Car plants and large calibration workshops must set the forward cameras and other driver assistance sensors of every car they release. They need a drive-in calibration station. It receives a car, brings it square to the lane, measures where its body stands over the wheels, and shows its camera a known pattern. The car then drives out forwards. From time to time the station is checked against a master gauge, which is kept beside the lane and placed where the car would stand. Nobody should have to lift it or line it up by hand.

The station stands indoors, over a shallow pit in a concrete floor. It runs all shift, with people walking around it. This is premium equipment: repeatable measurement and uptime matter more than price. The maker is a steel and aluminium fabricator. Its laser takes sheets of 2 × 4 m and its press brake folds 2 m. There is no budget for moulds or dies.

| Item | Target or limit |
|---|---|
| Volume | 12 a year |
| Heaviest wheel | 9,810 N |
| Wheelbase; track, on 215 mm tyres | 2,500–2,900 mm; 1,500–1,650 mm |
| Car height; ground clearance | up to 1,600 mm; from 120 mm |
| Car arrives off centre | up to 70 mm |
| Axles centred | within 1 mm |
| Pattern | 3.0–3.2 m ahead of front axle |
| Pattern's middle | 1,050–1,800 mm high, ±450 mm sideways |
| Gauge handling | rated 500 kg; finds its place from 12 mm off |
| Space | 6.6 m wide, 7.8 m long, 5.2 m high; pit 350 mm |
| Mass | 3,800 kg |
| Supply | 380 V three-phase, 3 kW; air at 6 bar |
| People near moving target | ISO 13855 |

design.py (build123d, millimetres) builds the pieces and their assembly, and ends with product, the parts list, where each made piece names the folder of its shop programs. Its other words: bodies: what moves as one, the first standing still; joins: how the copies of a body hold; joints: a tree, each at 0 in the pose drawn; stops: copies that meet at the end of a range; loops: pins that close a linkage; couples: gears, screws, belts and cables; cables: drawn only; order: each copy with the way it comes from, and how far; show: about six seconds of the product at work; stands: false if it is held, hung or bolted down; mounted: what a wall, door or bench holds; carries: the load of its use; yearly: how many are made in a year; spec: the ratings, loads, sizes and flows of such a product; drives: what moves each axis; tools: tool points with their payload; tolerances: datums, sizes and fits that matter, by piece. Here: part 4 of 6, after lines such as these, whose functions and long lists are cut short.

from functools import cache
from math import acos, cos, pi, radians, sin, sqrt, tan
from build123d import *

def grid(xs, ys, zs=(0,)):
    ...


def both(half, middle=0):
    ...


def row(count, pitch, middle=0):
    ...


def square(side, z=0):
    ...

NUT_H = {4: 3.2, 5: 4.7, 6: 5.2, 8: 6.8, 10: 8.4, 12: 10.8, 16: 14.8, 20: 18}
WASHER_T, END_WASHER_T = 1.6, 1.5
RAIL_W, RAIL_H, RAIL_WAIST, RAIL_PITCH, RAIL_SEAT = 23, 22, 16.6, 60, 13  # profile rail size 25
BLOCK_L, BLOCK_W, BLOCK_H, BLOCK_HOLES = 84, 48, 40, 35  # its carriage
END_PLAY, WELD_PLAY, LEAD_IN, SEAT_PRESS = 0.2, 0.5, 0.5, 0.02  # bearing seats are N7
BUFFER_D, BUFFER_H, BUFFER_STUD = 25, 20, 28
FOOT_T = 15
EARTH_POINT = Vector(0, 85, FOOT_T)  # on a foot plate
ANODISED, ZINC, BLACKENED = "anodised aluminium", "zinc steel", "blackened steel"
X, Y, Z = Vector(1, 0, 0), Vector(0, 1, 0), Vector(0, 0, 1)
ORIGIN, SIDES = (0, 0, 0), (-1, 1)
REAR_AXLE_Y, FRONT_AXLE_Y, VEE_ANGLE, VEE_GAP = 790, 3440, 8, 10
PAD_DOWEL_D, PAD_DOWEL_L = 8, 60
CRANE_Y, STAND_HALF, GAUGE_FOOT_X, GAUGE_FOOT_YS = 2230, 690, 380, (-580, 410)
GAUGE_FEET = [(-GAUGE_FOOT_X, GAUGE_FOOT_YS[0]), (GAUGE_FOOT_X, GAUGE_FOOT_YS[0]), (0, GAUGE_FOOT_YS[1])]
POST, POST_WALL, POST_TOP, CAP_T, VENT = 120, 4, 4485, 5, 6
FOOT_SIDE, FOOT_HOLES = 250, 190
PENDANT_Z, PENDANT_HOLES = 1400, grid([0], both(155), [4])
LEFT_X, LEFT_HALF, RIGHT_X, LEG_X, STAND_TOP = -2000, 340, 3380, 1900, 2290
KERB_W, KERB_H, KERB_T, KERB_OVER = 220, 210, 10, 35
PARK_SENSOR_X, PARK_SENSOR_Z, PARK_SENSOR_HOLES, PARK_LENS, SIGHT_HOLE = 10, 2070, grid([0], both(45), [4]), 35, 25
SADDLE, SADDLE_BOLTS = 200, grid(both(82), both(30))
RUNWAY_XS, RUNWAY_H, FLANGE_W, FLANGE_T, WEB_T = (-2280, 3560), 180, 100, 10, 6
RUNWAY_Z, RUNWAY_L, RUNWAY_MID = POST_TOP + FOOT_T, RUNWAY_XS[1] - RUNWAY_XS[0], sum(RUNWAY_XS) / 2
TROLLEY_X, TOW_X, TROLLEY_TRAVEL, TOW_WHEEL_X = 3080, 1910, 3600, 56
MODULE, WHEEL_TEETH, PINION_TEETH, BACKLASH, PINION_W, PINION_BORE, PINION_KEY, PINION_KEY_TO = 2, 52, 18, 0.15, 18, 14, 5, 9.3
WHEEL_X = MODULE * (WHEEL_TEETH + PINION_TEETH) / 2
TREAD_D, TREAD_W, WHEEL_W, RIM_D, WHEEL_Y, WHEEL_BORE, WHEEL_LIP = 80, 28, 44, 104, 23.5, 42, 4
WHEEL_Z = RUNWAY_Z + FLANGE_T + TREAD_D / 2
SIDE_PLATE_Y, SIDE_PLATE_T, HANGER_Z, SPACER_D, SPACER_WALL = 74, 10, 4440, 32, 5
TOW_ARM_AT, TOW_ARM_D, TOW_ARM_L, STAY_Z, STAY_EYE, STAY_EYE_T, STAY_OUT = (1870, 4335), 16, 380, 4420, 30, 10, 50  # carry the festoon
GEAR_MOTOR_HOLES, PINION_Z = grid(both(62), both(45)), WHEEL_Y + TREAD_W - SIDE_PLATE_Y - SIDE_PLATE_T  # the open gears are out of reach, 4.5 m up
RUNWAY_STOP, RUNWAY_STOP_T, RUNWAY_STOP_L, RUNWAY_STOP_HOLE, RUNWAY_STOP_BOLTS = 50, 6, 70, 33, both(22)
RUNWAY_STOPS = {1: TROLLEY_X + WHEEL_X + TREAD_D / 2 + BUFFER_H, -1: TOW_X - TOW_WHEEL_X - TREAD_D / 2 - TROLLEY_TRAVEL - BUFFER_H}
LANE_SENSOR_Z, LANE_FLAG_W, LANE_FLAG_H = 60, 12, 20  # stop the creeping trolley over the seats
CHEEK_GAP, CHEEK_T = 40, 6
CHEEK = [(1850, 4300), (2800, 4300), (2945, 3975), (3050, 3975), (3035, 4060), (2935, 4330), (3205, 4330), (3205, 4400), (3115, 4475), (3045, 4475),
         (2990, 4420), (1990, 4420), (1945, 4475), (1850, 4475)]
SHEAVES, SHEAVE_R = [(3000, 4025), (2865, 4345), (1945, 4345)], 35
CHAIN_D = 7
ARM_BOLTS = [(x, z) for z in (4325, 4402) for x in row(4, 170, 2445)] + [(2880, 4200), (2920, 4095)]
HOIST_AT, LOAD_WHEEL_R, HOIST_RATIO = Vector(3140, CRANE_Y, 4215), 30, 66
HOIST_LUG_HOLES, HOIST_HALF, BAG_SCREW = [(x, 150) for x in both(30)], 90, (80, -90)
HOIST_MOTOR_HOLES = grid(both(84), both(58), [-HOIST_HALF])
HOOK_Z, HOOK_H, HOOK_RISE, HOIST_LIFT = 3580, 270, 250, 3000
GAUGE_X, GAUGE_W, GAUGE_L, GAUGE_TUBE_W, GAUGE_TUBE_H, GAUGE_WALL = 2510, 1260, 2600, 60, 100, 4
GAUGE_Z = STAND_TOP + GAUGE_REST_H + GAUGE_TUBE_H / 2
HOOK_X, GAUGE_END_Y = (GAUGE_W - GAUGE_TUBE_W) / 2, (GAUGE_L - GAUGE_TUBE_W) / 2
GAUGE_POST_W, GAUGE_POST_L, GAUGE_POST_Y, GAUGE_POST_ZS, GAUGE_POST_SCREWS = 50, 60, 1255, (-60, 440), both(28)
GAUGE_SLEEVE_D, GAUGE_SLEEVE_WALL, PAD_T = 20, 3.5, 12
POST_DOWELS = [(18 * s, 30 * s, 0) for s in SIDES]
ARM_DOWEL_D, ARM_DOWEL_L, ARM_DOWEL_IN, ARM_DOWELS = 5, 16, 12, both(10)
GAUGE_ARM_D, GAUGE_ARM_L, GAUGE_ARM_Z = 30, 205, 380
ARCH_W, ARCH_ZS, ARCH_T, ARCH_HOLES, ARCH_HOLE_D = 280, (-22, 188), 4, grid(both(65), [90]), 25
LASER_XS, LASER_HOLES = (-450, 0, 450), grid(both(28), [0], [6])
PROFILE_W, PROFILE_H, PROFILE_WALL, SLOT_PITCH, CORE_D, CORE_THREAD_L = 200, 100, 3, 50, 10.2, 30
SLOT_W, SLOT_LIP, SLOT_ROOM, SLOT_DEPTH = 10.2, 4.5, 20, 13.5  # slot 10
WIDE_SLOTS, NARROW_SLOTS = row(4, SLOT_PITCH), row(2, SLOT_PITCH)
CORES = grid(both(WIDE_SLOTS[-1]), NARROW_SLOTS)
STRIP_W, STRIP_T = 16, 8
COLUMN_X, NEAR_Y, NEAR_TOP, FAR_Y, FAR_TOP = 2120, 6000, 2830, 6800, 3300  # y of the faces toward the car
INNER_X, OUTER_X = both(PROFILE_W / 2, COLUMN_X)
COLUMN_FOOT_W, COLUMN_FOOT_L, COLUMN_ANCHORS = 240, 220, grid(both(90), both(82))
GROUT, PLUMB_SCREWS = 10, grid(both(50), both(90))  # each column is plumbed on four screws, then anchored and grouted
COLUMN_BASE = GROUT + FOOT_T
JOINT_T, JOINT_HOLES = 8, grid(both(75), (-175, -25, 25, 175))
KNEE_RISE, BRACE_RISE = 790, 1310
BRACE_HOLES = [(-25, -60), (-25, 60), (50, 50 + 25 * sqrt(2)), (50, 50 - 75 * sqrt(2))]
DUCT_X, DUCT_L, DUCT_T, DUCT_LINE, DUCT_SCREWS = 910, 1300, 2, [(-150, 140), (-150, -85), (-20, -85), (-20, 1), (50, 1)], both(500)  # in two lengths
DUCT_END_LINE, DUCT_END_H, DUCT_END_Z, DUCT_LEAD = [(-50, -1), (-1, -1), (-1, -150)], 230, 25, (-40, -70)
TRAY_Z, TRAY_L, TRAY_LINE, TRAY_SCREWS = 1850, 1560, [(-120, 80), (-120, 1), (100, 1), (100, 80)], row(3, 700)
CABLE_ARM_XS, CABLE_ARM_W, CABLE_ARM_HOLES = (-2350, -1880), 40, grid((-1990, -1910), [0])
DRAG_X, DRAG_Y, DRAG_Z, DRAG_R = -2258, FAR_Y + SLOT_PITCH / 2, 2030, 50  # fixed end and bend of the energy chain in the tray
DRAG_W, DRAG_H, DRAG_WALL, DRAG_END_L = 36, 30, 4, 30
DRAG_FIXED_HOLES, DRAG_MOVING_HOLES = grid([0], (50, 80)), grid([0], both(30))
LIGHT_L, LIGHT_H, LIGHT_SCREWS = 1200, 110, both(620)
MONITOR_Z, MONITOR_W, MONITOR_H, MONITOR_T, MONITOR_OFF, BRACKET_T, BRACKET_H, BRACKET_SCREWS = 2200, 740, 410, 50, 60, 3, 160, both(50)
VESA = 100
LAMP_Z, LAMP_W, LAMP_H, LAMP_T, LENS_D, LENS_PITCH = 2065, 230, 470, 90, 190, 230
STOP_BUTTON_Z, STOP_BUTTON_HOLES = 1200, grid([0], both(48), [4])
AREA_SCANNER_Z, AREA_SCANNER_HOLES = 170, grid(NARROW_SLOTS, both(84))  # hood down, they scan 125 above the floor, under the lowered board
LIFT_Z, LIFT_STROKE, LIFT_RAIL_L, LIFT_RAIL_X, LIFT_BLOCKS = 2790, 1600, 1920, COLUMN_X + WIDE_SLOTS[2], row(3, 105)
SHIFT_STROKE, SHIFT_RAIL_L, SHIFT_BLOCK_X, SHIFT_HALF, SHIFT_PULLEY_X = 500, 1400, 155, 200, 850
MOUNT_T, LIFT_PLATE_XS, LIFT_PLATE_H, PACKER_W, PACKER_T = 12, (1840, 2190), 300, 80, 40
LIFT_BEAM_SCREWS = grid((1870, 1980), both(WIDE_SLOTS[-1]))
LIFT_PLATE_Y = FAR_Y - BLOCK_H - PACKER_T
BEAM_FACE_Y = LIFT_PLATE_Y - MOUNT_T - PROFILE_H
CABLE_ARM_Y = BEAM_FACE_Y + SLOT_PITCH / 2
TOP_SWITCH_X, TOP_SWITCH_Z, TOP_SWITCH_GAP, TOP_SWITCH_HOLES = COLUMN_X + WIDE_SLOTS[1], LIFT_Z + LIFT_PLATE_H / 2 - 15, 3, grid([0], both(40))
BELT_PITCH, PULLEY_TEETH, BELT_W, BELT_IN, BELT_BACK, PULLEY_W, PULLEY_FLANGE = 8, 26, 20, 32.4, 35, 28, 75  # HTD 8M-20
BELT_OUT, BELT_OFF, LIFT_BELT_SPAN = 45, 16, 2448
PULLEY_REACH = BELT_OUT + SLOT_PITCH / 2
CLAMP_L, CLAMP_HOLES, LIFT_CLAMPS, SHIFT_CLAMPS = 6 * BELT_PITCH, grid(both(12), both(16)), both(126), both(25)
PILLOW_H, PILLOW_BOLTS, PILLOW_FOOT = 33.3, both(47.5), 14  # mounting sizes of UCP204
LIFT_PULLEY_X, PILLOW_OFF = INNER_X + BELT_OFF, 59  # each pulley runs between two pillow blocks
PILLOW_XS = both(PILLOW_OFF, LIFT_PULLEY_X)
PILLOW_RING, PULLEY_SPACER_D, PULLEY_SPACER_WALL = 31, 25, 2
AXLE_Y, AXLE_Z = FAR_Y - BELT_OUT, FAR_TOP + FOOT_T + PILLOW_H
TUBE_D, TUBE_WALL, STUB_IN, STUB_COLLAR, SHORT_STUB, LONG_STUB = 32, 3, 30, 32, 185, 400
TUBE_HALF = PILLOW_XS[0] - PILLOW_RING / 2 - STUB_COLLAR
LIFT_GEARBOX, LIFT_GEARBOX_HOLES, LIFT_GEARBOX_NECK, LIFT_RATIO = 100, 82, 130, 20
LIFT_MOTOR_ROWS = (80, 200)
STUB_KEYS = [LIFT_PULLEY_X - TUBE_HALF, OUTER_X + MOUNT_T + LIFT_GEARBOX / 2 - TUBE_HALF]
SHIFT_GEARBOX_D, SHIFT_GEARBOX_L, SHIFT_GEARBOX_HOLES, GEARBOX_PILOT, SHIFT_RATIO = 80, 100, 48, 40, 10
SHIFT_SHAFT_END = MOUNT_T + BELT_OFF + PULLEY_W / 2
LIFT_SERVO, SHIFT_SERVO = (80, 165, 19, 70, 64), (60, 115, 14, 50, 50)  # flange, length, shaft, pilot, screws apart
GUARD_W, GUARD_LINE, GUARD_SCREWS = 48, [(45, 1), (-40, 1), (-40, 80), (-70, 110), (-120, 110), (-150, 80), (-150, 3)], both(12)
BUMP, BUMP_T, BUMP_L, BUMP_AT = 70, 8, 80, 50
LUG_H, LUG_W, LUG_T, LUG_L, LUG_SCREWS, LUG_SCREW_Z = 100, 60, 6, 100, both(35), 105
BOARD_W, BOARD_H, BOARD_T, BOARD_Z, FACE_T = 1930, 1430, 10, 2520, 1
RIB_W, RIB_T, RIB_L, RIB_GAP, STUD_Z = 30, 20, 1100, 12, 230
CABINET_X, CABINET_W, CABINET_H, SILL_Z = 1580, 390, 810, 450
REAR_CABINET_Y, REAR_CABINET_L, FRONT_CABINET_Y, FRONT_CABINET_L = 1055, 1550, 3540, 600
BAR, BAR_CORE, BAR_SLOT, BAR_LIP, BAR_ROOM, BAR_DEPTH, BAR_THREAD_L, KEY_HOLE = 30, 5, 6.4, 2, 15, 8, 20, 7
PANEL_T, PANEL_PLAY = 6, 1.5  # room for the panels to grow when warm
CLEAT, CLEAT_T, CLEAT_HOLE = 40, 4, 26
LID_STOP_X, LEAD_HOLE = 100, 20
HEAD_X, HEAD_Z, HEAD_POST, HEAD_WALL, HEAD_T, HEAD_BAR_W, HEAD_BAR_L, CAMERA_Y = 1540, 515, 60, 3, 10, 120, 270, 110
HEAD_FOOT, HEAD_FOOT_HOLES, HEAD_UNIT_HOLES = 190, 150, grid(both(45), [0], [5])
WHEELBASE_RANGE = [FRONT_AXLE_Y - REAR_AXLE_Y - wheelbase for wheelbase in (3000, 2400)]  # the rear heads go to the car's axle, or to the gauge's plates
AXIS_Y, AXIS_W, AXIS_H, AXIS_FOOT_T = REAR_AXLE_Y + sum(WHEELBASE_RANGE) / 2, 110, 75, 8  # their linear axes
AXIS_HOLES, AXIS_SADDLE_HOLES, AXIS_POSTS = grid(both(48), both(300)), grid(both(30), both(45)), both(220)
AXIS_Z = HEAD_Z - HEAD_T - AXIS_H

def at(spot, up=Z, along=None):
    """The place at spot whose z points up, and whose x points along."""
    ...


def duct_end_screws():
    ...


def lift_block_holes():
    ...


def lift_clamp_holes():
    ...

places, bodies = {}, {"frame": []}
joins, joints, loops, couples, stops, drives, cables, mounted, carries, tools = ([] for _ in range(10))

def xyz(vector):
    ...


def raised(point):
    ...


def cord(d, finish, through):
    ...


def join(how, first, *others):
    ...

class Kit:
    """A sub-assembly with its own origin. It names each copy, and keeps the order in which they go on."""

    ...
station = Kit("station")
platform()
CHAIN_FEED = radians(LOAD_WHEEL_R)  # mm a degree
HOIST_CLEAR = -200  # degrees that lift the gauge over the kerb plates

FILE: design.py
def upright(kit, piece, x, y, top, way=Z):
    """A post with its foot and cap."""
    post = kit.put(piece, Pos(x, y, (top - CAP_T + FOOT_T) / 2), way)
    foot = kit.put("Post foot", Pos(x, y), -Z)
    join("weld", post, foot, kit.put("Post cap", Pos(x, y, top - CAP_T)))
    mounted.append(foot)
    return post


def crane():
    def tie(kit, piece, x, top):
        return kit.put(piece, at((x, 0, top - POST / 2), Y, -Z), X)

    left, right = Kit("left trestle", Pos(0, CRANE_Y)), Kit("right trestle and stand", Pos(0, CRANE_Y))
    head = tie(left, "Short tie", LEFT_X, POST_TOP)
    posts = [upright(left, "Crane post", LEFT_X, s * LEFT_HALF, POST_TOP, Y * s) for s in SIDES]
    join("weld", head, *posts, left.put("Saddle", Pos(LEFT_X, 0, POST_TOP)))
    middle = right.put("Middle post", Pos(RIGHT_X, 0, (STAND_TOP + POST_TOP - POST) / 2))
    ties = [tie(right, "Long tie", RIGHT_X, top) for top in (STAND_TOP, POST_TOP)]
    join("weld", middle, *ties)
    join("weld", ties[1], right.put("Saddle", Pos(RIGHT_X, 0, POST_TOP)))
    for kit, bar, x, way in ((left, posts[1], LEFT_X, X), (right, ties[1], RIGHT_X, -X)):
        join("weld", kit.put("Stay eye", at(Vector(x, LEFT_HALF, STAY_Z + STAY_EYE_T * (way.X < 0)) + way * POST / 2, Z * way.X, way), way), bar)
    legs = []
    for s in SIDES:
        y = s * STAND_HALF
        post = upright(right, "Pendant post" if s < 0 else "Crane post", RIGHT_X, y, POST_TOP, Y * s)
        rail = right.put("Stand rail", at(((LEG_X + RIGHT_X) / 2, y, STAND_TOP - POST / 2), X, -Z), -X)
        legs.append(upright(right, "Stand leg", LEG_X, y, STAND_TOP, -X))
        join("weld", post, rail, *ties)
        join("weld", legs[-1], rail, right.put("Kerb plate", at((LEG_X - POST / 2 - KERB_T, y, STAND_TOP), X), -X))
    join("weld", tie(right, "Sight tie", LEG_X, STAND_TOP), *legs)
    for kit, feet in ((left, grid([LEFT_X], both(LEFT_HALF))), (right, grid([LEG_X, RIGHT_X], both(STAND_HALF)))):
        station.fit(kit)
        station.anchor("Anchor", [kit.spot(Vector(foot) + hole) for foot in feet for hole in square(FOOT_HOLES, FOOT_T)])
    station.screw("Earth screw", [EARTH_POINT + (RIGHT_X, CRANE_Y + STAND_HALF)])
    for y in both(STAND_HALF, CRANE_Y):
        place = at((LEG_X + PARK_SENSOR_X, y - POST / 2, PARK_SENSOR_Z), -Y)
        station.put("Park sensor", place, -Y)
        station.screw("Cap screw M4x10", [(place * Pos(hole)).position for hole in PARK_SENSOR_HOLES], -Y)
    place = at((RIGHT_X, CRANE_Y - STAND_HALF + POST / 2, PENDANT_Z), Y, -X)
    station.put("Pendant", place, Y)
    station.screw("Cap screw M4x10", [(place * Pos(hole)).position for hole in PENDANT_HOLES], Y)

    runway = Kit("runway", Pos(0, CRANE_Y))
    web = runway.put("Runway web", at((RUNWAY_MID, 0, RUNWAY_Z + RUNWAY_H / 2), X))
    join("weld", web, runway.put("Bottom flange", at((RUNWAY_MID, 0, RUNWAY_Z + FLANGE_T / 2), X), -Z),
         runway.put("Top flange", at((RUNWAY_MID, 0, RUNWAY_Z + RUNWAY_H - FLANGE_T / 2), X)))
    join("weld", web, runway.put("Lane flag", at((TROLLEY_X - GAUGE_X, WEB_T / 2, WHEEL_Z + LANE_SENSOR_Z), Y), Y))
    buffers = {}
    for end, x in RUNWAY_STOPS.items():
        for s in SIDES:
            stop = runway.sub(f"runway stop {len(buffers) + 1}", at((x, s * WEB_T / 2, WHEEL_Z), Z * s * end, X * end))
            stop.put("Runway stop")
            buffers[end, s] = stop.put("Buffer", at((0, RUNWAY_STOP_HOLE, 0), -X), -X)
            stop.screw("Lock nut M8", [(RUNWAY_STOP_T, RUNWAY_STOP_HOLE, 0)], X)
            runway.fit(stop, Y * s)
        for s, piece in ((-1, "Bolt M10x35"), (1, "Lock nut M10")):
            runway.screw(piece, [(x + end * RUNWAY_STOP_HOLE, s * (WEB_T / 2 + RUNWAY_STOP_T), WHEEL_Z + z) for z in RUNWAY_STOP_BOLTS], Y * s)
    station.fit(runway)
    bolts = [(post + x, CRANE_Y + y) for post in (LEFT_X, RIGHT_X) for x, y, _ in SADDLE_BOLTS]
    station.screw("Bolt M12x45", [(x, y, POST_TOP) for x, y in bolts], -Z)
    station.screw("Lock nut M12", [(x, y, RUNWAY_Z + FLANGE_T) for x, y in bolts])
    return buffers


def wheel_set(piece, x, side, half, geared=False):
    """A side plate with its two wheels."""
    kit = Kit(f"{piece} {side}".lower(), Pos(x, CRANE_Y, WHEEL_Z), "trolley")
    inward = Y * -side
    cheek = kit.put(piece, at((0, side * SIDE_PLATE_Y + SIDE_PLATE_T * (side > 0), 0), -Y))
    axles = kit.put_all("Wheel axle", [at((dx, side * SIDE_PLATE_Y, 0), inward) for dx in both(half)], inward)
    join("weld", cheek, *axles, kit.put("Drop lug", at((-side * SIDE_PLATE_T / 2, 0, RUNWAY_Z - WHEEL_Z), X * side, Y * side), inward))
    if piece == "Trolley plate":
        kit.put("Proximity sensor", at((0, side * SIDE_PLATE_Y, LANE_SENSOR_Z), inward), inward, 100)
    wheels = []
    for axle, dx in zip(axles, both(half)):
        body = f"wheel {len(places.get('Wheel inner ring', [])) + 1}"
        hub = kit.sub(body, at((dx, side * WHEEL_Y, 0), -inward) * Rot(0, 0, 180 / WHEEL_TEETH), body)
        wheel = hub.put("Geared wheel" if geared else "Plain wheel")
        inner, outer = hub.bearing("Wheel", Pos(0, 0, WHEEL_LIP), "trolley", body, Z)
        join("press", outer, wheel)
        join("press", inner, axle)
        kit.fit(hub, inward)
        kit.clip(axle, (dx, side * (WHEEL_Y + WHEEL_LIP - END_PLAY), 0), inward)
        kit.joint(body, "hinge", "trolley", body, (dx, side * (WHEEL_Y + 10), 0), Y)
        if geared and not wheels:
            couples.append({"follows": body, "drive": "trolley", "ratio": 1 / radians(TREAD_D / 2), "between": [wheel, "Bottom flange-1"], "friction": True})
        wheels.append((body, wheel))
    if geared:
        drive = kit.sub("travel drive", at((0, -SIDE_PLATE_Y - SIDE_PLATE_T, 0), -Y))
        pair = drive.unit([("Travel motor", None), ("Travel motor shaft", "pinion")])
        pinion = drive.put("Pinion", Pos(0, 0, PINION_Z), -Z, body="pinion")
        drive.shaft_end((0, 0, PINION_Z), -Z, "pinion")
        kit.fit(drive, -Y)
        kit.screw("Cap screw M8x16", [(dx, -SIDE_PLATE_Y - SIDE_PLATE_T - 8, z) for dx, z, _ in GEAR_MOTOR_HOLES], -Y)
        kit.joint("pinion", "hinge", "trolley", "pinion", (0, -SIDE_PLATE_Y - SIDE_PLATE_T, 0), Y)
        couples.append({"follows": "pinion", "drive": wheels[0][0], "ratio": -WHEEL_TEETH / PINION_TEETH, "between": [pinion, wheels[0][1]]})
        couples.append({"follows": wheels[1][0], "drive": "pinion", "ratio": -PINION_TEETH / WHEEL_TEETH, "between": [wheels[1][1], pinion]})
        drives.append({"joint": "trolley", "by": pair, "rated": 700, "peak": 1400, "speed": 225, "brake": True})  # the motor's pull; the wheels skid at 300 N
    return kit, [wheel for _, wheel in wheels]


def trolley(buffers):
    station.joint("trolley", "slide", "frame", "trolley", (TROLLEY_X, CRANE_Y, RUNWAY_Z + FLANGE_T), X, range=[-TROLLEY_TRAVEL, 0], after={"hoist": HOIST_CLEAR})
    arm = Kit("hoist arm", Pos(0, CRANE_Y), "trolley")
    face, outside = CHEEK_GAP / 2, CHEEK_GAP / 2 + CHEEK_T
    nose_x, nose_z = GAUGE_X - HOOK_X, CHEEK[0][1] - CHEEK_T
    join("weld", arm.put("Arm cheek", at((TROLLEY_X, outside, HANGER_Z), -Y)), arm.put("Chain guide", Pos(nose_x, 0, nose_z), -Z))
    arm.put("Tow arm", at((TOW_ARM_AT[0], outside, TOW_ARM_AT[1]), Y), Y)
    arm.screw("Cap screw M8x16", [(TOW_ARM_AT[0], face, TOW_ARM_AT[1])], -Y)
    arm.put_all("Arm sleeve", [at((x, face, z), -Y) for x, z in SHEAVES + ARM_BOLTS], -Y)
    arm.put_all("Inner spacer", [at((x, face, HANGER_Z), -Y) for x in (TOW_X, TROLLEY_X)], -Y)
    for k, (x, z) in enumerate(SHEAVES, 1):
        sheave = arm.sub(f"sheave {k}", at((x, 0, z), -Y), f"sheave {k}")
        join("press", sheave.put("Sheave"), sheave.put("Sheave bush", Pos(0, 0, -15)))
        sheave.joint(sheave.body, "hinge", "trolley", sheave.body, ORIGIN, Z)
        arm.fit(sheave, -Y)
    hoist = Kit("chain hoist", at(HOIST_AT, -Y), "trolley")
    _, wheel, hub = hoist.unit([("Hoist body", None), ("Load wheel", "load wheel"), ("Hoist input", "hoist rotor")])
    pair = hoist.unit([("Hoist motor", None), ("Hoist rotor", "hoist rotor")], way=-Z)
    join("clamp", hub, pair[1])
    hoist.screw("Cap screw M8x20", [(x, y, z - 8) for x, y, z in HOIST_MOTOR_HOLES], -Z, travel=300)
    hoist.put("Chain bag", way=-Y)
    for s in SIDES:
        hoist.screw("Cap screw M8x16", [(*BAG_SCREW, s * (HOIST_HALF + 3))], Z * s)
    # The gauge is on its seats before the range ends; the hooks go lower only when it is unhooked
    hoist.joint("hoist", "hinge", "trolley", "load wheel", ORIGIN, Z, range=[-HOOK_RISE / CHAIN_FEED, (HOIST_LIFT - HOOK_RISE) / CHAIN_FEED], after={"trolley": -GAUGE_X})
    hoist.joint("hoist rotor", "hinge", "trolley", "hoist rotor", (0, 0, -HOIST_HALF), Z)
    arm.fit(hoist, X, 400)
    arm.put("Arm cheek", at((TROLLEY_X, -face, HANGER_Z), -Y), -X)
    bolts = SHEAVES + ARM_BOLTS + [(HOIST_AT.X + x, HOIST_AT.Z + z) for x, z in HOIST_LUG_HOLES]
    for s, piece in ((-1, "Bolt M12x70"), (1, "Lock nut M12")):
        arm.screw(piece, [(x, s * outside, z) for x, z in bolts], Y * s)
        arm.put_all("Outer spacer", [at((x, s * outside, HANGER_Z), Y * s) for x in (TOW_X, TROLLEY_X)], Y * s)
    for s in SIDES:
        driven, wheels = wheel_set("Trolley drive plate" if s < 0 else "Trolley plate", TROLLEY_X, s, WHEEL_X, s < 0)
        towed, idle = wheel_set("Tow plate", TOW_X, s, TOW_WHEEL_X)
        station.fit(driven, Y * s)
        station.fit(towed, Y * s)
        if s < 0:
            stops.append({"joint": "trolley", "at": 0, "between": [wheels[1], buffers[1, s]]})
            stops.append({"joint": "trolley", "at": -TROLLEY_TRAVEL, "between": [idle[0], buffers[-1, s]]})
    station.fit(arm, -Z)
    for s, piece in ((-1, "Bolt M20x200"), (1, "Lock nut M20")):
        station.screw(piece, grid((TOW_X, TROLLEY_X), [CRANE_Y + s * (SIDE_PLATE_Y + SIDE_PLATE_T)], [HANGER_Z]), Y * s, "trolley", 210)

    couples.append({"follows": "hoist rotor", "drive": "hoist", "ratio": HOIST_RATIO, "between": [hub, wheel], "unit": True})
    drives.append({"joint": "hoist", "by": pair, "rated": 153, "peak": 185, "speed": 127, "brake": True})  # 500 kg at 4 m/min

    def round_sheave(k, *turns):
        x, z = SHEAVES[k]
        way = 1 if turns[1] > turns[0] else -1
        return [["trolley", [x + SHEAVE_R * cos(radians(a)), CRANE_Y, z + SHEAVE_R * sin(radians(a))], [-way * sin(radians(a)), 0, way * cos(radians(a))]] for a in turns]

    down, leave = [0, 0, -1], [HOIST_AT.X - LOAD_WHEEL_R, CRANE_Y, HOIST_AT.Z]
    falls = [[["trolley", leave, [-0.38, 0, -1]], *round_sheave(0, -20, -90, -169), *round_sheave(1, 11, 90), *round_sheave(2, 90, 180),
              ["trolley", [nose_x, CRANE_Y, nose_z], down]], [["trolley", [*leave[:2], HOIST_AT.Z - 110], down]]]
    for side, fall, x in zip(("left", "right"), falls, both(HOOK_X, GAUGE_X)):
        cord(CHAIN_D, BLACKENED, [*fall, [f"{side} hook", [x, CRANE_Y, HOOK_Z + HOOK_H], down]])
        station.joint(f"{side} chain", "cord", "trolley", f"{side} hook", fall[-1][1], -Z)
        couples.append({"follows": f"{side} chain", "drive": "hoist", "ratio": CHAIN_FEED, "drum": wheel})


def reference_post(gauge_kit, pad, place):
    """A post with its arm and arch plate, each dowelled to the last; x looks outward from the pad's face."""
    kit = gauge_kit.sub(f"reference post {len(places.get('Gauge post', [])) + 1}", place)
    kit.put("Gauge post", Pos(GAUGE_POST_W / 2, 0))
    arm = kit.sub(f"{kit.name} arm", at((GAUGE_POST_W, 0, GAUGE_ARM_Z), X))
    bar = arm.put("Gauge arm")
    for z, face in ((ARM_DOWEL_IN, -Z), (GAUGE_ARM_L - ARM_DOWEL_IN, Z)):
        join("press", bar, *arm.screw("Dowel 5x16", grid(ARM_DOWELS, [0], [z]), face))
    arm.put("Arch plate", Pos(0, 0, GAUGE_ARM_L))
    arm.screw("Cap screw M8x20", [(0, 0, GAUGE_ARM_L + ARCH_T)])
    kit.fit(arm, X)
    kit.screw("Cap screw M8x65", [(0, 0, GAUGE_ARM_Z)], -X)
    out = place.x_axis.direction
    join("press", pad, *gauge_kit.screw("Dowel 8x60", [(place * Pos(GAUGE_POST_W - PAD_DOWEL_L, y, z)).position for y, z, _ in POST_DOWELS], out))
    gauge_kit.fit(kit, out)
    gauge_kit.screw("Cap screw M8x65", [(place * Pos(GAUGE_POST_W, 0, z)).position for z in GAUGE_POST_SCREWS], out)


def gauge():
    """Its pads are machined after welding. It is measured when complete, and the computer keeps where its holes lie to its feet."""
    kit = Kit("master gauge", Pos(GAUGE_X, CRANE_Y, GAUGE_Z), "gauge")
    top, ys, pads, eyes = GAUGE_TUBE_H / 2, both(GAUGE_POST_Y), {}, {}
    across = [kit.put(piece, at((0, y, 0), X)) for piece, y in zip(("Gauge cross rail", "Gauge front cross rail"), GAUGE_FOOT_YS)]
    sides = [kit.put("Gauge side rail", at((s * HOOK_X, 0, 0), Y * -s, X * s), X * s) for s in SIDES]
    ends = [kit.put(piece, at((0, s * GAUGE_END_Y, 0), X * s, Y * s), Y * s) for s, piece in zip(SIDES, ("Gauge rear rail", "Gauge front rail"))]
    for s, rail in zip(SIDES, sides):
        pads[s] = kit.put_all("Nut plate", [at((s * GAUGE_W / 2, y, 0), X * s, Y * s) for y in ys], X * s)
        join("weld", rail, *across, *ends, *pads[s], *kit.put_all("Gauge leg", [Pos(s * HOOK_X, y, -top) for y in both(GAUGE_END_Y - 15)], -Z),
             *kit.put_all("Gauge rest", [Pos(s * HOOK_X, y, -top) for y in both(STAND_HALF + 35)], -Z))
    for rail, spots in zip(across + sides, [grid(row(3, GAUGE_FOOT_X), [y], [-top]) for y in GAUGE_FOOT_YS] + [grid([x], both(STAND_HALF), [-top]) for x in both(HOOK_X)]):
        join("weld", rail, *kit.put_all("Gauge sleeve", [Pos(spot) for spot in spots]))
    for x, y in GAUGE_FEET:
        join("weld", across[GAUGE_FOOT_YS.index(y)], kit.put("Foot pad", at((x, y, -top), -Z), -Z))
    kit.put_all("Gauge foot", [Pos(x, y, -top - PAD_T) for x, y in GAUGE_FEET], -Z)
    kit.screw("Cap screw M12x120", [(x, y, top) for x, y in GAUGE_FEET])
    kit.put_all("Gauge laser", [Pos(x, GAUGE_END_Y, top) for x in LASER_XS])
    kit.screw("Cap screw M4x10", [Vector(x, GAUGE_END_Y, top) + hole for x in LASER_XS for hole in LASER_HOLES])
    for s in SIDES:
        for pad, y in zip(pads[s], ys):
            reference_post(kit, pad, at((s * (GAUGE_W / 2 + PAD_T), y, 0), Z, X * s))
        eyes[s] = kit.put_all("Eye bolt", [Pos(s * HOOK_X, y, top) for y in both(STAND_HALF)])
        kit.screw("Lock nut M12", grid([s * HOOK_X], both(STAND_HALF), [-top]), -Z)
    station.fit(kit, path=[[0, 0, 150], [-GAUGE_X, 0, 0], [0, -3000, 0]])
    for side, s in zip(("left", "right"), SIDES):
        place = Pos(GAUGE_X + s * HOOK_X, CRANE_Y, HOOK_Z)
        station.put("Hook", place, -Y, body=f"{side} hook")
        join("linked", station.step([station.lay("Sling", place, "gauge")], in_place="threaded")[0], *eyes[s])
    station.joint("gauge swing", "hinge", "right hook", "gauge", (GAUGE_X + HOOK_X, CRANE_Y, HOOK_Z + 10), X, slack=True, range=[-3, 3], after={"hoist": HOIST_CLEAR})
    tools.append({"on": "Hook-2", "at": raised((GAUGE_X, CRANE_Y, HOOK_Z)), "payload_kg": 370})


trolley(crane())
gauge()


# ---- Target portal
MONITOR = "monitor 32 inch, VESA 100, 24 V 50 W"
SIGNAL = "LED traffic signal, red and green, 200 mm, 24 V 8 W"
STOP_STATION = "emergency stop station, two break contacts, 24 V"
IDLER = "idler pulley HTD 8M-20, 26 teeth, on two sealed ball bearings"
PILLOW = "cast pillow bearing for a 20 shaft, sealed, with a clamp collar"
LIFT_MOTOR = "AC servo motor 750 W, 2.4 N m, with spring brake and absolute encoder"
SHIFT_MOTOR = "AC servo motor 400 W, 1.27 N m, with absolute encoder"
LIFT_REDUCER = "right-angle planetary gearbox 20:1, keyed hollow shaft 20 with clamp ring, clamp hub 19"
SHIFT_REDUCER = "planetary gearbox 10:1, keyed shaft 20, clamp hub 14"
BELT_FEED = BELT_PITCH * PULLEY_TEETH / 360  # mm a degree


class Profile:
    """A length of profile. The nuts and strips that later screws need go into its slots before it goes up; a sprung ball or a set screw keeps each in its place."""

    def __init__(self, kit, piece, place, way=Z):
        self.kit, self.along = kit, place.z_axis.direction
        self.own = own = kit.sub(f"{piece} {len(places.get(piece, [])) + 1} with nuts".lower())
        self.name = own.put(piece, place)
        own.step([], self.along, 2 * OUTER_X + 100)
        self.nuts = own.steps[-1]["put"]
        kit.fit(own, way)

    def hold(self, spots, face, thick, under=0):
        """M8 screws through a part of that thickness, at spots on a face of the profile, or on a plate that lies under the part."""
        self.nuts += [self.kit.lay("Slot nut", at(Vector(spot) - face * (under + SLOT_LIP), face, self.along)) for spot in spots]
        length = max(n for n in (14, 16, 20, 25) if n < thick + under + SLOT_DEPTH)
        self.kit.screw(f"Cap screw M8x{length}", [Vector(spot) + face * thick for spot in spots], face, travel=300)

    def mount(self, piece, place, holes, thick, *with_it):
        face = place.z_axis.direction
        name = self.kit.step([self.kit.lay(piece, place), *[self.kit.lay(part, place * shift) for part, shift in with_it]], face, 100)[0]
        self.hold([(place * Pos(x, y)).position for x, y, *_ in holes], face, thick)
        return name

    def guide(self, axis, length, place, blocks):
        face = place.z_axis.direction
        self.nuts.append(self.kit.lay(f"{axis} strip", at(place.position - face * (SLOT_LIP + STRIP_T / 2), self.along, face)))
        if axis == "Lift":
            self.own.screw("Set screw M6x10", [place.position - face * (SLOT_DEPTH - 10)], face, travel=20)
        self.kit.guideway(f"{axis} rail", length, place, blocks, "Cap screw M6x25")

    def bump_stop(self, spot, away):
        """A buffer on the face toward the car, whose tip is over spot."""
        corner = Vector(spot) + away * BUFFER_H
        place = at(corner, away.cross(-Y), away)
        stop = self.kit.sub(f"bump stop {len(places.get('Bump bracket', [])) + 1}")
        stop.put("Bump bracket", place)
        buffer = stop.put("Buffer", at(corner - Y * BUMP_AT, -away), -away)
        stop.screw("Lock nut M8", [corner - Y * BUMP_AT + away * BUMP_T], away)
        self.kit.fit(stop, -Y)
        self.hold([(place * Pos(BUMP_AT, 0, z)).position for z in NARROW_SLOTS], -Y, BUMP_T)
        return buffer


def column(piece, x, y, top):
    kit = Kit(f"{piece} at {x}".lower())
    bar = Profile(kit, piece, Pos(x, y, (top + COLUMN_BASE) / 2))
    foot = kit.put("Column foot", Pos(x, y, GROUT), -Z)
    kit.screw("Sunk screw M12x40", [Vector(x, y, GROUT) + core for core in CORES], -Z)
    kit.screw("Bolt M12x45", [Vector(x, y, 45) + hole for hole in PLUMB_SCREWS])
    station.fit(kit)
    station.anchor("Anchor", [Vector(x, y, COLUMN_BASE) + hole for hole in COLUMN_ANCHORS], foot)
    bar.kit = station
    return bar


def joint_plate(place, first, second):
    first.mount("Joint plate", place, [hole for hole in JOINT_HOLES if hole[1] < 0], JOINT_T)
    second.hold([(place * Pos(hole)).position for hole in JOINT_HOLES if hole[1] > 0], place.z_axis.direction, JOINT_T)

def near_portal():
    y, under = NEAR_Y + PROFILE_H / 2, NEAR_TOP - PROFILE_W
    columns = {s: column("Near column", s * COLUMN_X, y, under) for s in SIDES}
    beam = Profile(station, "Near beam", at((0, y, under + PROFILE_W / 2), X, Z))
    for s, bar in columns.items():
        joint_plate(at((s * COLUMN_X, NEAR_Y, under), -Y), bar, beam)
        join("press", station.put("Profile cap", at((s * OUTER_X, y, under + PROFILE_W / 2), X * s, Z), X * s), beam.name)
        bar.mount("Stop box", at((s * LIFT_RAIL_X, NEAR_Y + PROFILE_H, STOP_BUTTON_Z), Y), STOP_BUTTON_HOLES, 4, ("Stop button", Location()))
    columns[1].mount("Area scanner", at((OUTER_X, y, AREA_SCANNER_Z), X, -Y), AREA_SCANNER_HOLES, 4)
    for middle in both(DUCT_L / 2, DUCT_X):
        station.put("Cable duct", at((middle, NEAR_Y, NEAR_TOP), X))
        beam.hold([(middle + x, y + NARROW_SLOTS[0], NEAR_TOP) for x in DUCT_SCREWS], Z, DUCT_T)
    duct_end = Vector(DUCT_X - DUCT_L, NEAR_Y, NEAR_TOP + DUCT_END_Z)
    station.put("Duct end", Pos(duct_end), -Y)
    beam.hold([duct_end + spot for spot in duct_end_screws()], -Y, DUCT_T)
    beam.mount("Light bar", at((0, y + NARROW_SLOTS[1], under), -Z), grid(LIGHT_SCREWS, [0]), 4)
    columns[1].mount("Signal lamp", at((COLUMN_X + WIDE_SLOTS[-1], NEAR_Y, LAMP_Z), -Y), grid([0], both(LAMP_H / 2 + 15)), 4,
                     ("Red lens", Pos(0, -LENS_PITCH / 2, LAMP_T)), ("Green lens", Pos(0, LENS_PITCH / 2, LAMP_T)))
    display = Kit("monitor on its bracket", Pos(-COLUMN_X, NEAR_Y, MONITOR_Z))
    display.unit([("Monitor", None), ("Monitor screen", None)], at((0, -MONITOR_OFF, 0), -Y))
    display.put("Monitor bracket", way=Y)
    display.screw("Cap screw M4x12", grid(both(VESA / 2), [BRACKET_T - MONITOR_OFF], both(VESA / 2)), Y)
    station.fit(display, -Y)
    for s in SIDES:
        columns[-1].hold([(s * PROFILE_W / 2 - COLUMN_X, y + NARROW_SLOTS[0], MONITOR_Z + z) for z in BRACKET_SCREWS], X * s, BRACKET_T)


def axis_holes(rows):
    return grid(rows, [-PULLEY_REACH, -PULLEY_REACH - SLOT_PITCH])


def idler(kit, body, spot, face):
    """An idler on the face of its plate."""
    _, pulley = kit.unit([("Idler hub", None), ("Idler pulley", body)], at(Vector(spot) + face * (BELT_OFF - PULLEY_W / 2), face), face, 40)
    kit.screw("Cap screw M12x45", [Vector(spot) + face * 2 * BELT_OFF], face)
    kit.joint(body, "hinge", kit.body, body, Vector(spot) + face * BELT_OFF, Vector(*map(abs, face)))
    return pulley


def geared_servo(kit, axis, shaft, servo, ratio, holes):
    """A gearbox at the kit's origin, with its servo at the place servo."""
    rotor = f"{axis} rotor".lower()
    _, output, hub = kit.unit([(f"{axis} gearbox", None), (f"{axis} gearbox output", shaft), (f"{axis} gearbox input", rotor)])
    back = -servo.z_axis.direction
    pair = kit.unit([(f"{axis} servo", None), (f"{axis} rotor", rotor)], servo, back)
    join("clamp", hub, pair[1])
    kit.screw("Cap screw M5x20", [(servo * Pos(hole)).position for hole in square(holes, -8)], back, travel=200)
    kit.joint(rotor, "hinge", kit.body, rotor, servo.position, back)
    couples.append({"follows": rotor, "drive": shaft, "ratio": ratio, "between": [hub, output], "unit": True})
    return pair, output


def pillow_block(kit, stub, side, x):
    _, inner = kit.unit([("Pillow housing", "frame"), ("Pillow ring", None)], at((side * x, 0, -PILLOW_H), Z, Y), X * side, LONG_STUB)
    join("clamp", inner, stub)


def torque_shaft():
    kit = Kit("torque shaft", Pos(0, AXLE_Y, AXLE_Z), "lift shaft")
    tube = kit.put("Torque tube", at(ORIGIN, X, Z))
    ends = {s: at((s * TUBE_HALF, 0, 0), X * s, Y) for s in SIDES}
    pulleys = {}
    for s, end in ends.items():
        journal = kit.sub(f"shaft end {(s + 3) // 2}", end)  # welded at its inner face, before it goes into the tube
        plug, stub = journal.put("Tube plug"), journal.put("Long stub" if s < 0 else "Short stub")
        kit.fit(journal, X * s)
        join("weld", plug, tube, stub)
        pillow_block(kit, stub, s, PILLOW_XS[0])
        kit.put("Pulley spacer", end * Pos(0, 0, STUB_COLLAR + PILLOW_RING), X * s, LONG_STUB)
        kit.put("Key", end * Pos(0, 0, STUB_KEYS[0]), Y)
        pulleys[s] = kit.put("Drive pulley", end * Pos(0, 0, STUB_KEYS[0] - PULLEY_W / 2), X * s, LONG_STUB)
        kit.put("Pulley spacer", end * Pos(0, 0, STUB_KEYS[0] + PULLEY_W / 2), X * s, LONG_STUB)
        pillow_block(kit, stub, s, PILLOW_XS[1])
    kit.put("Long key", ends[-1] * Pos(0, 0, STUB_KEYS[1]), Y)
    kit.joint("lift shaft", "hinge", "frame", "lift shaft", (PILLOW_XS[1], 0, 0), X)
    return kit, pulleys


def lift_beam():
    """The beam with the cross slide and its drive."""
    kit = Kit("lift beam", body="lift beam")
    beam = Profile(kit, "Lift beam", at((0, BEAM_FACE_Y + PROFILE_H / 2, LIFT_Z), X, Z))
    for s in SIDES:
        kit.put("Lift plate", at((0, LIFT_PLATE_Y - MOUNT_T * (s < 0), LIFT_Z), Y * -s, X * s), Y)
        beam.hold([(s * x, BEAM_FACE_Y + PROFILE_H, LIFT_Z + z) for x, z, _ in LIFT_BEAM_SCREWS], Y, MOUNT_T)
        beam.guide("Shift", SHIFT_RAIL_L, at((0, BEAM_FACE_Y, LIFT_Z + s * WIDE_SLOTS[-1]), -Y), [("Carriage", x, "target") for x in both(SHIFT_BLOCK_X)])
    beam.mount("Cable arm", Pos(0, CABLE_ARM_Y, LIFT_Z + PROFILE_W / 2), CABLE_ARM_HOLES, JOINT_T)
    chain_end = Vector(DRAG_X, DRAG_Y - 2 * DRAG_R, LIFT_Z + PROFILE_W / 2)
    kit.put("Moving chain end", at(chain_end, -Z), -Z)
    kit.screw("Cap screw M5x12", [chain_end + hole - Z * DRAG_WALL for hole in DRAG_MOVING_HOLES], -Z)
    buffers = {s: beam.bump_stop((s * (SHIFT_HALF + SHIFT_STROKE), BEAM_FACE_Y, LIFT_Z), X * s) for s in SIDES}
    front, axis_z = BEAM_FACE_Y - BLOCK_H - MOUNT_T, LIFT_Z + PROFILE_W / 2 + BELT_OUT
    slide = kit.put("Shift plate", at((0, front + MOUNT_T, LIFT_Z), -Y), -Y, body="target")
    kit.screw("Cap screw M6x20", [(x + dx, front, LIFT_Z + z + dz) for x, z, _ in grid(both(SHIFT_BLOCK_X), both(WIDE_SLOTS[-1])) for dx, dz, _ in square(BLOCK_HOLES)], -Y, "target")
    kit.joint("shift", "slide", "lift beam", "target", (0, BEAM_FACE_Y - RAIL_H, LIFT_Z + WIDE_SLOTS[-1]), X, range=list(both(SHIFT_STROKE)))
    stops.extend({"joint": "shift", "at": s * SHIFT_STROKE, "between": [slide, buffers[s]]} for s in SIDES)

    beam.mount("Idler plate", at((-SHIFT_PULLEY_X, BEAM_FACE_Y, axis_z), -Y), axis_holes(NARROW_SLOTS)[1::2], MOUNT_T)
    wheel = idler(kit, "shift idler", (-SHIFT_PULLEY_X, BEAM_FACE_Y - MOUNT_T, axis_z), -Y)
    drive = kit.sub("shift drive", at((SHIFT_PULLEY_X, BEAM_FACE_Y, axis_z), -Y))
    drive.joint("shift pulley", "hinge", "lift beam", "shift pulley", ORIGIN, -Z)
    pair, output = geared_servo(drive, "Shift", "shift pulley", Pos(0, 0, -SHIFT_GEARBOX_L), SHIFT_RATIO, SHIFT_SERVO[4])
    drive.put("Shift motor plate")
    drive.screw("Sunk screw M6x25", square(SHIFT_GEARBOX_HOLES, MOUNT_T))
    drive.put("Key", Pos(0, 0, MOUNT_T + BELT_OFF), X, body="shift pulley")
    pulley = drive.put("Drive pulley", Pos(0, 0, SHIFT_SHAFT_END - PULLEY_W), body="shift pulley")
    drive.shaft_end((0, 0, SHIFT_SHAFT_END), Z, "shift pulley")
    kit.fit(drive)
    beam.hold([drive.spot(hole) for hole in axis_holes(NARROW_SLOTS)[1::2]], -Y, MOUNT_T)
    belt_y, back = BEAM_FACE_Y - MOUNT_T - BELT_OFF, axis_z + BELT_BACK
    band = kit.step([kit.lay("Shift belt", at((0, belt_y, axis_z), -Y))], in_place="threaded")[0]
    clamp, _ = kit.put_all("Belt clamp", [at((x, belt_y, back), -Z) for x in SHIFT_CLAMPS], -Z, 30, "target")
    kit.put("Belt lug", at((0, front - LUG_T, back + LUG_T), -X, Y), body="target")
    kit.screw("Cap screw M6x16", grid(LUG_SCREWS, [front - LUG_T], [LIFT_Z + LUG_SCREW_Z]), -Y, "target")
    kit.screw("Cap screw M5x16", [Vector(x, belt_y, back + LUG_T) + hole for x in SHIFT_CLAMPS for hole in CLAMP_HOLES], Z, "target")
    for foot in grid(both(SHIFT_PULLEY_X), [BEAM_FACE_Y - MOUNT_T], [axis_z - PULLEY_REACH]):
        kit.put("Shift hood", at(foot, -X, -Z), -Y)
        beam.hold([Vector(foot) + X * x for x in NARROW_SLOTS], -Y, DUCT_T, MOUNT_T)
    couples.append({"follows": "shift pulley", "drive": "shift", "ratio": 1 / BELT_FEED, "between": [pulley, clamp], "belt": band})
    couples.append({"follows": "shift idler", "drive": "shift pulley", "between": [wheel, pulley], "belt": band})
    drives.append({"joint": "shift", "by": pair, "rated": 360, "peak": 1080, "speed": 250, "brake": False})
    return kit


def target_board():
    kit = Kit("target board", body="target")
    slide_front = BEAM_FACE_Y - BLOCK_H - MOUNT_T
    back = slide_front - RIB_GAP - RIB_T
    board = kit.put("Board panel", at((0, back, BOARD_Z), -Y))
    join("glue", board, kit.put("Board mask", at((0, back - BOARD_T, BOARD_Z), -Y), -Y), *kit.put_all("Board rib", [Pos(x, back + RIB_T / 2, BOARD_Z) for x in both(SHIFT_BLOCK_X)], Y))
    xs, zs = both(SHIFT_BLOCK_X), both(STUD_Z, LIFT_Z)
    kit.screw("Stud M10x60", grid(xs, [back + 62], zs), Y)
    kit.screw("Nut M10", grid(xs, [slide_front - NUT_H[10]], zs), Y, travel=60)
    station.fit(kit, -Y)
    station.screw("Nut M10", grid(xs, [slide_front + MOUNT_T], zs), Y, "target")
    tools.append({"on": "Shift plate-1", "at": raised((0, back - BOARD_T, BOARD_Z)), "payload_kg": 20})


def far_portal():
    y, rear, under = FAR_Y + PROFILE_H / 2, FAR_Y + PROFILE_H, FAR_TOP - PROFILE_W
    columns = {s: column("Far column", s * COLUMN_X, y, FAR_TOP) for s in SIDES}
    station.screw("Earth screw", [EARTH_POINT + (-COLUMN_X, y, GROUT)])
    tie = Profile(station, "Cross beam", at((0, y, under + PROFILE_W / 2), X, Z))
    for s, bar in columns.items():
        joint_plate(at((s * INNER_X, rear, under + PROFILE_W / 2), Y, Z * -s), bar, tie)
    for s, piece, rise in ((-1, "Knee brace", KNEE_RISE), (1, "Knee brace", KNEE_RISE), (-1, "Long brace", BRACE_RISE)):
        low, high = Vector(s * INNER_X, y, under - rise), Vector(s * (INNER_X - rise), y, under)
        brace = Profile(station, piece, at((low + high) / 2, (high - low).normalized(), (X * -s - Z).normalized()), Y)
        for end, bar, into, onward in ((low, columns[s], X * -s, Z), (high, tie, -Z, X * s)):
            up = into.cross(onward)
            station.put("Brace plate", at(end + Y * (PROFILE_H / 2 + JOINT_T * (up.Y < 0)), up, into), Y)
            spots = [end + Y * PROFILE_H / 2 + into * u + onward * v for u, v in BRACE_HOLES]
            bar.hold(spots[:2], Y, JOINT_T)
            brace.hold(spots[2:], Y, JOINT_T)

    station.joint("lift", "slide", "frame", "lift beam", (0, FAR_Y - RAIL_H, LIFT_Z), Z, range=[-LIFT_STROKE, 0])
    buffers, idlers = {}, {}
    for s, bar in columns.items():
        blocks = [(piece, z + LIFT_STROKE / 2, "lift beam") for piece, z in zip(("Carriage", "Rail clamp", "Carriage"), LIFT_BLOCKS)]
        bar.guide("Lift", LIFT_RAIL_L, at((s * LIFT_RAIL_X, FAR_Y, LIFT_Z - LIFT_STROKE / 2), -Y, Z), blocks)
        for end, way in ((0, 1), (-LIFT_STROKE, -1)):
            buffers[end] = bar.bump_stop((s * (LIFT_RAIL_X + SLOT_PITCH / 2), FAR_Y, LIFT_Z + end + way * LIFT_PLATE_H / 2), Z * way)
        station.put("Head plate" if s > 0 else "Left head plate", Pos(s * COLUMN_X, y, FAR_TOP))
        station.screw("Sunk screw M12x40", [Vector(s * COLUMN_X, y, FAR_TOP + FOOT_T) + core for core in CORES])
        low = (s * INNER_X, AXLE_Y, AXLE_Z - LIFT_BELT_SPAN)
        bar.mount("Idler plate", at(low, X * -s, Z * -s), axis_holes(NARROW_SLOTS), MOUNT_T)
        idlers[s] = idler(station, f"lift idler {(s + 3) // 2}", low, X * s)
        bar.mount("Top switch", at((s * TOP_SWITCH_X, FAR_Y, TOP_SWITCH_Z), -Y, X * s), TOP_SWITCH_HOLES, 4)
    columns[1].mount("Area scanner", at((INNER_X, y, AREA_SCANNER_Z), -X, Y), AREA_SCANNER_HOLES, 4)
    station.put("Cable tray", at((-OUTER_X, FAR_Y, TRAY_Z), Z, Y), -X)
    columns[-1].hold([(-OUTER_X, y + NARROW_SLOTS[1], TRAY_Z + z) for z in TRAY_SCREWS], -X, DUCT_T)
    station.put("Fixed chain end", at((-OUTER_X - DUCT_T, DRAG_Y, DRAG_Z), -X, -Y), -X)
    columns[-1].hold([(-OUTER_X - DUCT_T, DRAG_Y, DRAG_Z + z) for _, z, _ in DRAG_FIXED_HOLES], -X, DRAG_WALL, DUCT_T)
    shaft, pulleys = torque_shaft()
    station.fit(shaft)
    station.screw("Cap screw M10x25", grid([s * x for s in SIDES for x in PILLOW_XS], [AXLE_Y + dy for dy in PILLOW_BOLTS], [FAR_TOP + FOOT_T + PILLOW_FOOT]))
    columns[-1].mount("Lift motor plate", at((-OUTER_X, AXLE_Y, AXLE_Z), -X, -Z), axis_holes(LIFT_MOTOR_ROWS), MOUNT_T)
    drive = Kit("lift drive", at((-OUTER_X - MOUNT_T, AXLE_Y, AXLE_Z), -X, Y))
    pair, output = geared_servo(drive, "Lift", "lift shaft", at((LIFT_GEARBOX_NECK, 0, LIFT_GEARBOX / 2), -X, Z), LIFT_RATIO, LIFT_SERVO[4])
    join("clamp", output, "Long stub-1")
    station.fit(drive, -X)
    station.screw("Cap screw M6x110", [drive.spot(hole) for hole in square(LIFT_GEARBOX_HOLES, LIFT_GEARBOX)], -X)
    drives.append({"joint": "lift", "by": pair, "rated": 1370, "peak": 4100, "speed": 250, "brake": True})
    for s in SIDES:
        x = s * LIFT_PULLEY_X
        band = station.step([station.lay("Lift belt", at((x, AXLE_Y, AXLE_Z - LIFT_BELT_SPAN / 2), X, Z))], in_place="threaded")[0]
        clamp = station.step([station.lay("Belt clamp", at((x, LIFT_PLATE_Y, LIFT_Z + z), Y, Z), "lift beam") for z in LIFT_CLAMPS], path=[[0, 20, 0], [-s * 300, 0, 0]])[0]
        packer = station.put("Packer", Pos(s * LIFT_RAIL_X, LIFT_PLATE_Y + PACKER_T / 2, LIFT_Z), -Y, body="lift beam")
        guard = Vector(s * (COLUMN_X + WIDE_SLOTS[0]), y, FAR_TOP + FOOT_T)
        station.put("Pulley guard", at(guard, X))
        station.screw("Button screw M5x12", [guard + (dx, 0, DUCT_T) for dx in GUARD_SCREWS])
        foot = Vector(s * (COLUMN_X + WIDE_SLOTS[1]), FAR_Y, AXLE_Z - LIFT_BELT_SPAN)
        station.put("Idler hood", at(foot, Z * -s, X * s), -Y)
        columns[s].hold([foot + Z * z for z in NARROW_SLOTS], -Y, DUCT_T)
        couples.append({"follows": f"lift idler {(s + 3) // 2}", "drive": "lift shaft", "between": [idlers[s], pulleys[s]], "belt": band})
    couples.append({"follows": "lift shaft", "drive": "lift", "ratio": -1 / BELT_FEED, "between": [pulleys[1], clamp], "belt": band})
    stops.extend({"joint": "lift", "at": end, "between": [packer, buffer]} for end, buffer in buffers.items())
    station.fit(lift_beam(), -Y)
    front = LIFT_PLATE_Y - MOUNT_T
    station.screw("Cap screw M6x60", [(s * LIFT_RAIL_X + x, front, LIFT_Z + z) for s in SIDES for x, z in lift_block_holes()], -Y, "lift beam")
    station.screw("Cap screw M5x20", [(s * x, front, LIFT_Z + z) for s in SIDES for x, z in lift_clamp_holes()], -Y, "lift beam", 300)
    target_board()


far_portal()
near_portal()


# ---- Measuring cabinets, console and switch cabinet
TOUCH_PANEL = "touch monitor 18.5 inch, VESA 100, 24 V 20 W"
HINGE, LOCK = "weld-on flag hinge 14 x 80, lift-off, with a stop at 120 degrees, 60 kg a pair", "cabinet cam lock 19 x 16 with cranked cam 35, quarter turn"
LINEAR_AXIS = "sealed linear axis, stroke 600, ball screw of lead 5, servo motor 24 V 50 W with driver, safe torque off and absolute encoder"
PANEL = "#d5d9de plastic"
SWITCHGEAR_RAILS = {1: [("Breaker", -180), ("Contactor", -90), ("Contactor", -20), ("Safety relay", 65), ("Power supply", 170)],
                    0: [("Fuse block", -140), ("Controller", 20), ("Board carrier", 170)],
                    -1: [("Lift drive", -170), ("Shift drive", -90), ("Terminal strip", 25), ("Earth bar", 175)]}
CONSOLE_RAILS = {0: [("Computer", -100), ("Network switch", 65), ("Earth bar", 175)]}


def cabinet(name, origin, size, length):
    """Its window looks toward +x. The head of a screw in each rail's end slides along the upright's slot."""
    kit = Kit(name, origin)
    x, y, low = (CABINET_W - BAR) / 2, (length - BAR) / 2, BAR / 2
    sides = [("Cabinet end rail", -Y * y, X * x), (f"Cabinet {size} rail", X * x, Y * y), ("Cabinet end rail", Y * y, -X * x), (f"Cabinet {size} rail", -X * x, -Y * y)]

    def rail(into, side, z, way):
        piece, middle, half = side
        own, along = kit.sub(f"{piece} {len(places.get(piece, [])) + 1} with screws".lower(), Pos(0, 0, z)), half.normalized()
        own.put(piece, at(middle, along))
        if z == low and middle.Y:
            own.put("Bar nut", at(middle - middle.normalized() * (low - BAR_LIP), -middle.normalized()), along)
        for s in SIDES:
            own.screw("Button screw M6x16", [middle + (half - along * (low - BAR_LIP)) * s], along * s)
        into.fit(own, way, 60)
        return own.names[0]

    kit.put("Cabinet upright", Pos(-x, -y, CABINET_H / 2))
    rails = []
    for side in sides:
        rails.append(rail(kit, side, low, -Z))
        if len(rails) < len(sides):
            kit.put("Cabinet upright", Pos(side[1] + side[2] + Z * CABINET_H / 2), travel=60)
    for piece, (_, middle, _), sill in zip(("End panel", f"{size.title()} apron", "End panel", f"{size.title()} back"), sides, rails):
        face = X if middle.X else -Y
        join("rests", kit.put(piece, at(middle - face * PANEL_T / 2, face), travel=CABINET_H), sill)
    top, under = kit.sub(f"{name} top"), CABINET_H - low - BAR_SLOT / 2
    cover = top.put(f"{size.title()} lid", Pos(0, 0, under))
    for side in sides:
        join("rests", cover, rail(top, side, CABINET_H - low, side[1].normalized()))
    if size == "short":
        button_box(top, Pos(LID_STOP_X, 0, under + PANEL_T), PANEL_T, "Stop box", "Stop button")
    station.fit(kit, travel=CABINET_H)
    for s in SIDES:
        inward, wall = Vector(kit.way(Y * -s)), Vector(kit.spot((0, s * (y - low), 0)))
        cleat = station.put("Floor cleat", at(wall, inward.cross(Z), inward), travel=CABINET_H + 10)
        station.step([station.lay("Button screw M6x10", at(wall + inward * CLEAT_T + Z * low, inward))], path=[xyz(inward * 15), [0, 0, CABINET_H]])
        station.anchor("Floor screw", [wall + inward * CLEAT_HOLE + Z * CLEAT_T], cleat, travel=CABINET_H + 100)
    return top, cover


def button_box(kit, place, thick, *parts):
    face = place.z_axis.direction
    kit.unit([(part, None) for part in parts], place, face)
    kit.screw("Cap screw M8x20", [(place * Pos(hole)).position for hole in STOP_BUTTON_HOLES], face)
    for piece, under in (("Washer M8", thick), ("Nut M8", thick + WASHER_T)):
        kit.screw(piece, [(place * Pos(x, y, -under)).position for x, y, _ in STOP_BUTTON_HOLES], -face)


def measuring_head(kit, feet, body=None, *more):
    """Fits the optics, and anchors the stand by its feet, given as (copy, y)."""
    units = [("Projector", 0), *(("Camera", y) for y in both(CAMERA_Y)), *more]
    kit.step([kit.lay(piece, Pos(0, y, HEAD_Z), body) for piece, y in units])
    kit.screw("Cap screw M5x12", [(x, y, HEAD_Z + z) for x, _, z in HEAD_UNIT_HOLES for _, y in units], body=body, travel=150)
    station.fit(kit, travel=CABINET_H + 10)
    for foot, y in feet:
        station.anchor("Floor screw", [kit.spot(Y * y + hole) for hole in square(HEAD_FOOT_HOLES, HEAD_T)], foot, travel=CABINET_H + 100)


def front_head(side, s):
    kit = Kit(f"front {side} head", at((s * HEAD_X, FRONT_AXLE_Y, 0), Z, X * -s))
    post, foot = kit.put("Head post", Pos(0, 0, HEAD_Z / 2)), kit.put("Head foot", way=-Z)
    join("weld", post, foot, kit.put("Head bar", Pos(0, 0, HEAD_Z - HEAD_T)))
    measuring_head(kit, [(foot, 0)], None, ("Wheel sensor", CAMERA_Y / 2))


def rear_head(side, s):
    body, joint = f"{side} head", f"{side} wheelbase"
    kit = Kit(f"rear {side} head", at((s * HEAD_X, REAR_AXLE_Y, 0), Z, X * -s))
    axis = kit.origin.inverse() * Pos(s * HEAD_X, AXIS_Y, AXIS_Z)
    bed, feet = kit.put("Axis bed", axis * Pos(0, 0, -HEAD_T)), []
    for y in (axis.position.Y + post for post in AXIS_POSTS):
        post = kit.put("Axis post", Pos(0, y, AXIS_Z / 2), -Z)
        feet.append((kit.put("Head foot", Pos(0, y), -Z), y))
        join("weld", post, bed, feet[-1][0])
    pair = kit.step([kit.lay("Wheelbase axis", axis), kit.lay("Wheelbase saddle", Pos(0, 0, AXIS_Z), body)])
    kit.screw("Cap screw M6x16", [(axis * Pos(x, y, AXIS_FOOT_T)).position for x, y, _ in AXIS_HOLES], travel=100)
    kit.put("Sliding bar", Pos(0, 0, HEAD_Z - HEAD_T), body=body)
    kit.screw("Cap screw M6x20", [(x, y, HEAD_Z) for x, y, _ in AXIS_SADDLE_HOLES], body=body)
    measuring_head(kit, feet, body)
    station.joint(joint, "slide", "frame", body, (s * HEAD_X, REAR_AXLE_Y, AXIS_Z + AXIS_H / 2), Y, range=WHEELBASE_RANGE)
    stops.extend({"joint": joint, "at": end, "between": pair[::-1]} for end in WHEELBASE_RANGE)
    drives.append({"joint": joint, "by": pair, "rated": 170, "peak": 340, "speed": 100, "brake": False})


def measuring_cabinets():
    for axle, size, y, length, head in (("rear", "long", REAR_CABINET_Y, REAR_CABINET_L, rear_head), ("front", "short", FRONT_CABINET_Y, FRONT_CABINET_L, front_head)):
        for side, s in zip(("left", "right"), SIDES):
            top, cover = cabinet(f"{axle} {side} cabinet", at((s * CABINET_X, y, 0), Z, X * -s), size, length)
            head(side, s)
            station.fit(top)
            caps = station.put_all("Upright cap", [place * Pos(0, 0, CABINET_H / 2) for place in places["Cabinet upright"][-4:]])
            for cap in caps:
                join("press", cap, cap.replace("Upright cap", "Cabinet upright"))
            if (axle, side) == ("front", "left"):
                join("rests", station.put("Scanner", Pos(-CABINET_X, y + 160, CABINET_H - (BAR + BAR_SLOT) / 2 + PANEL_T)), cover)
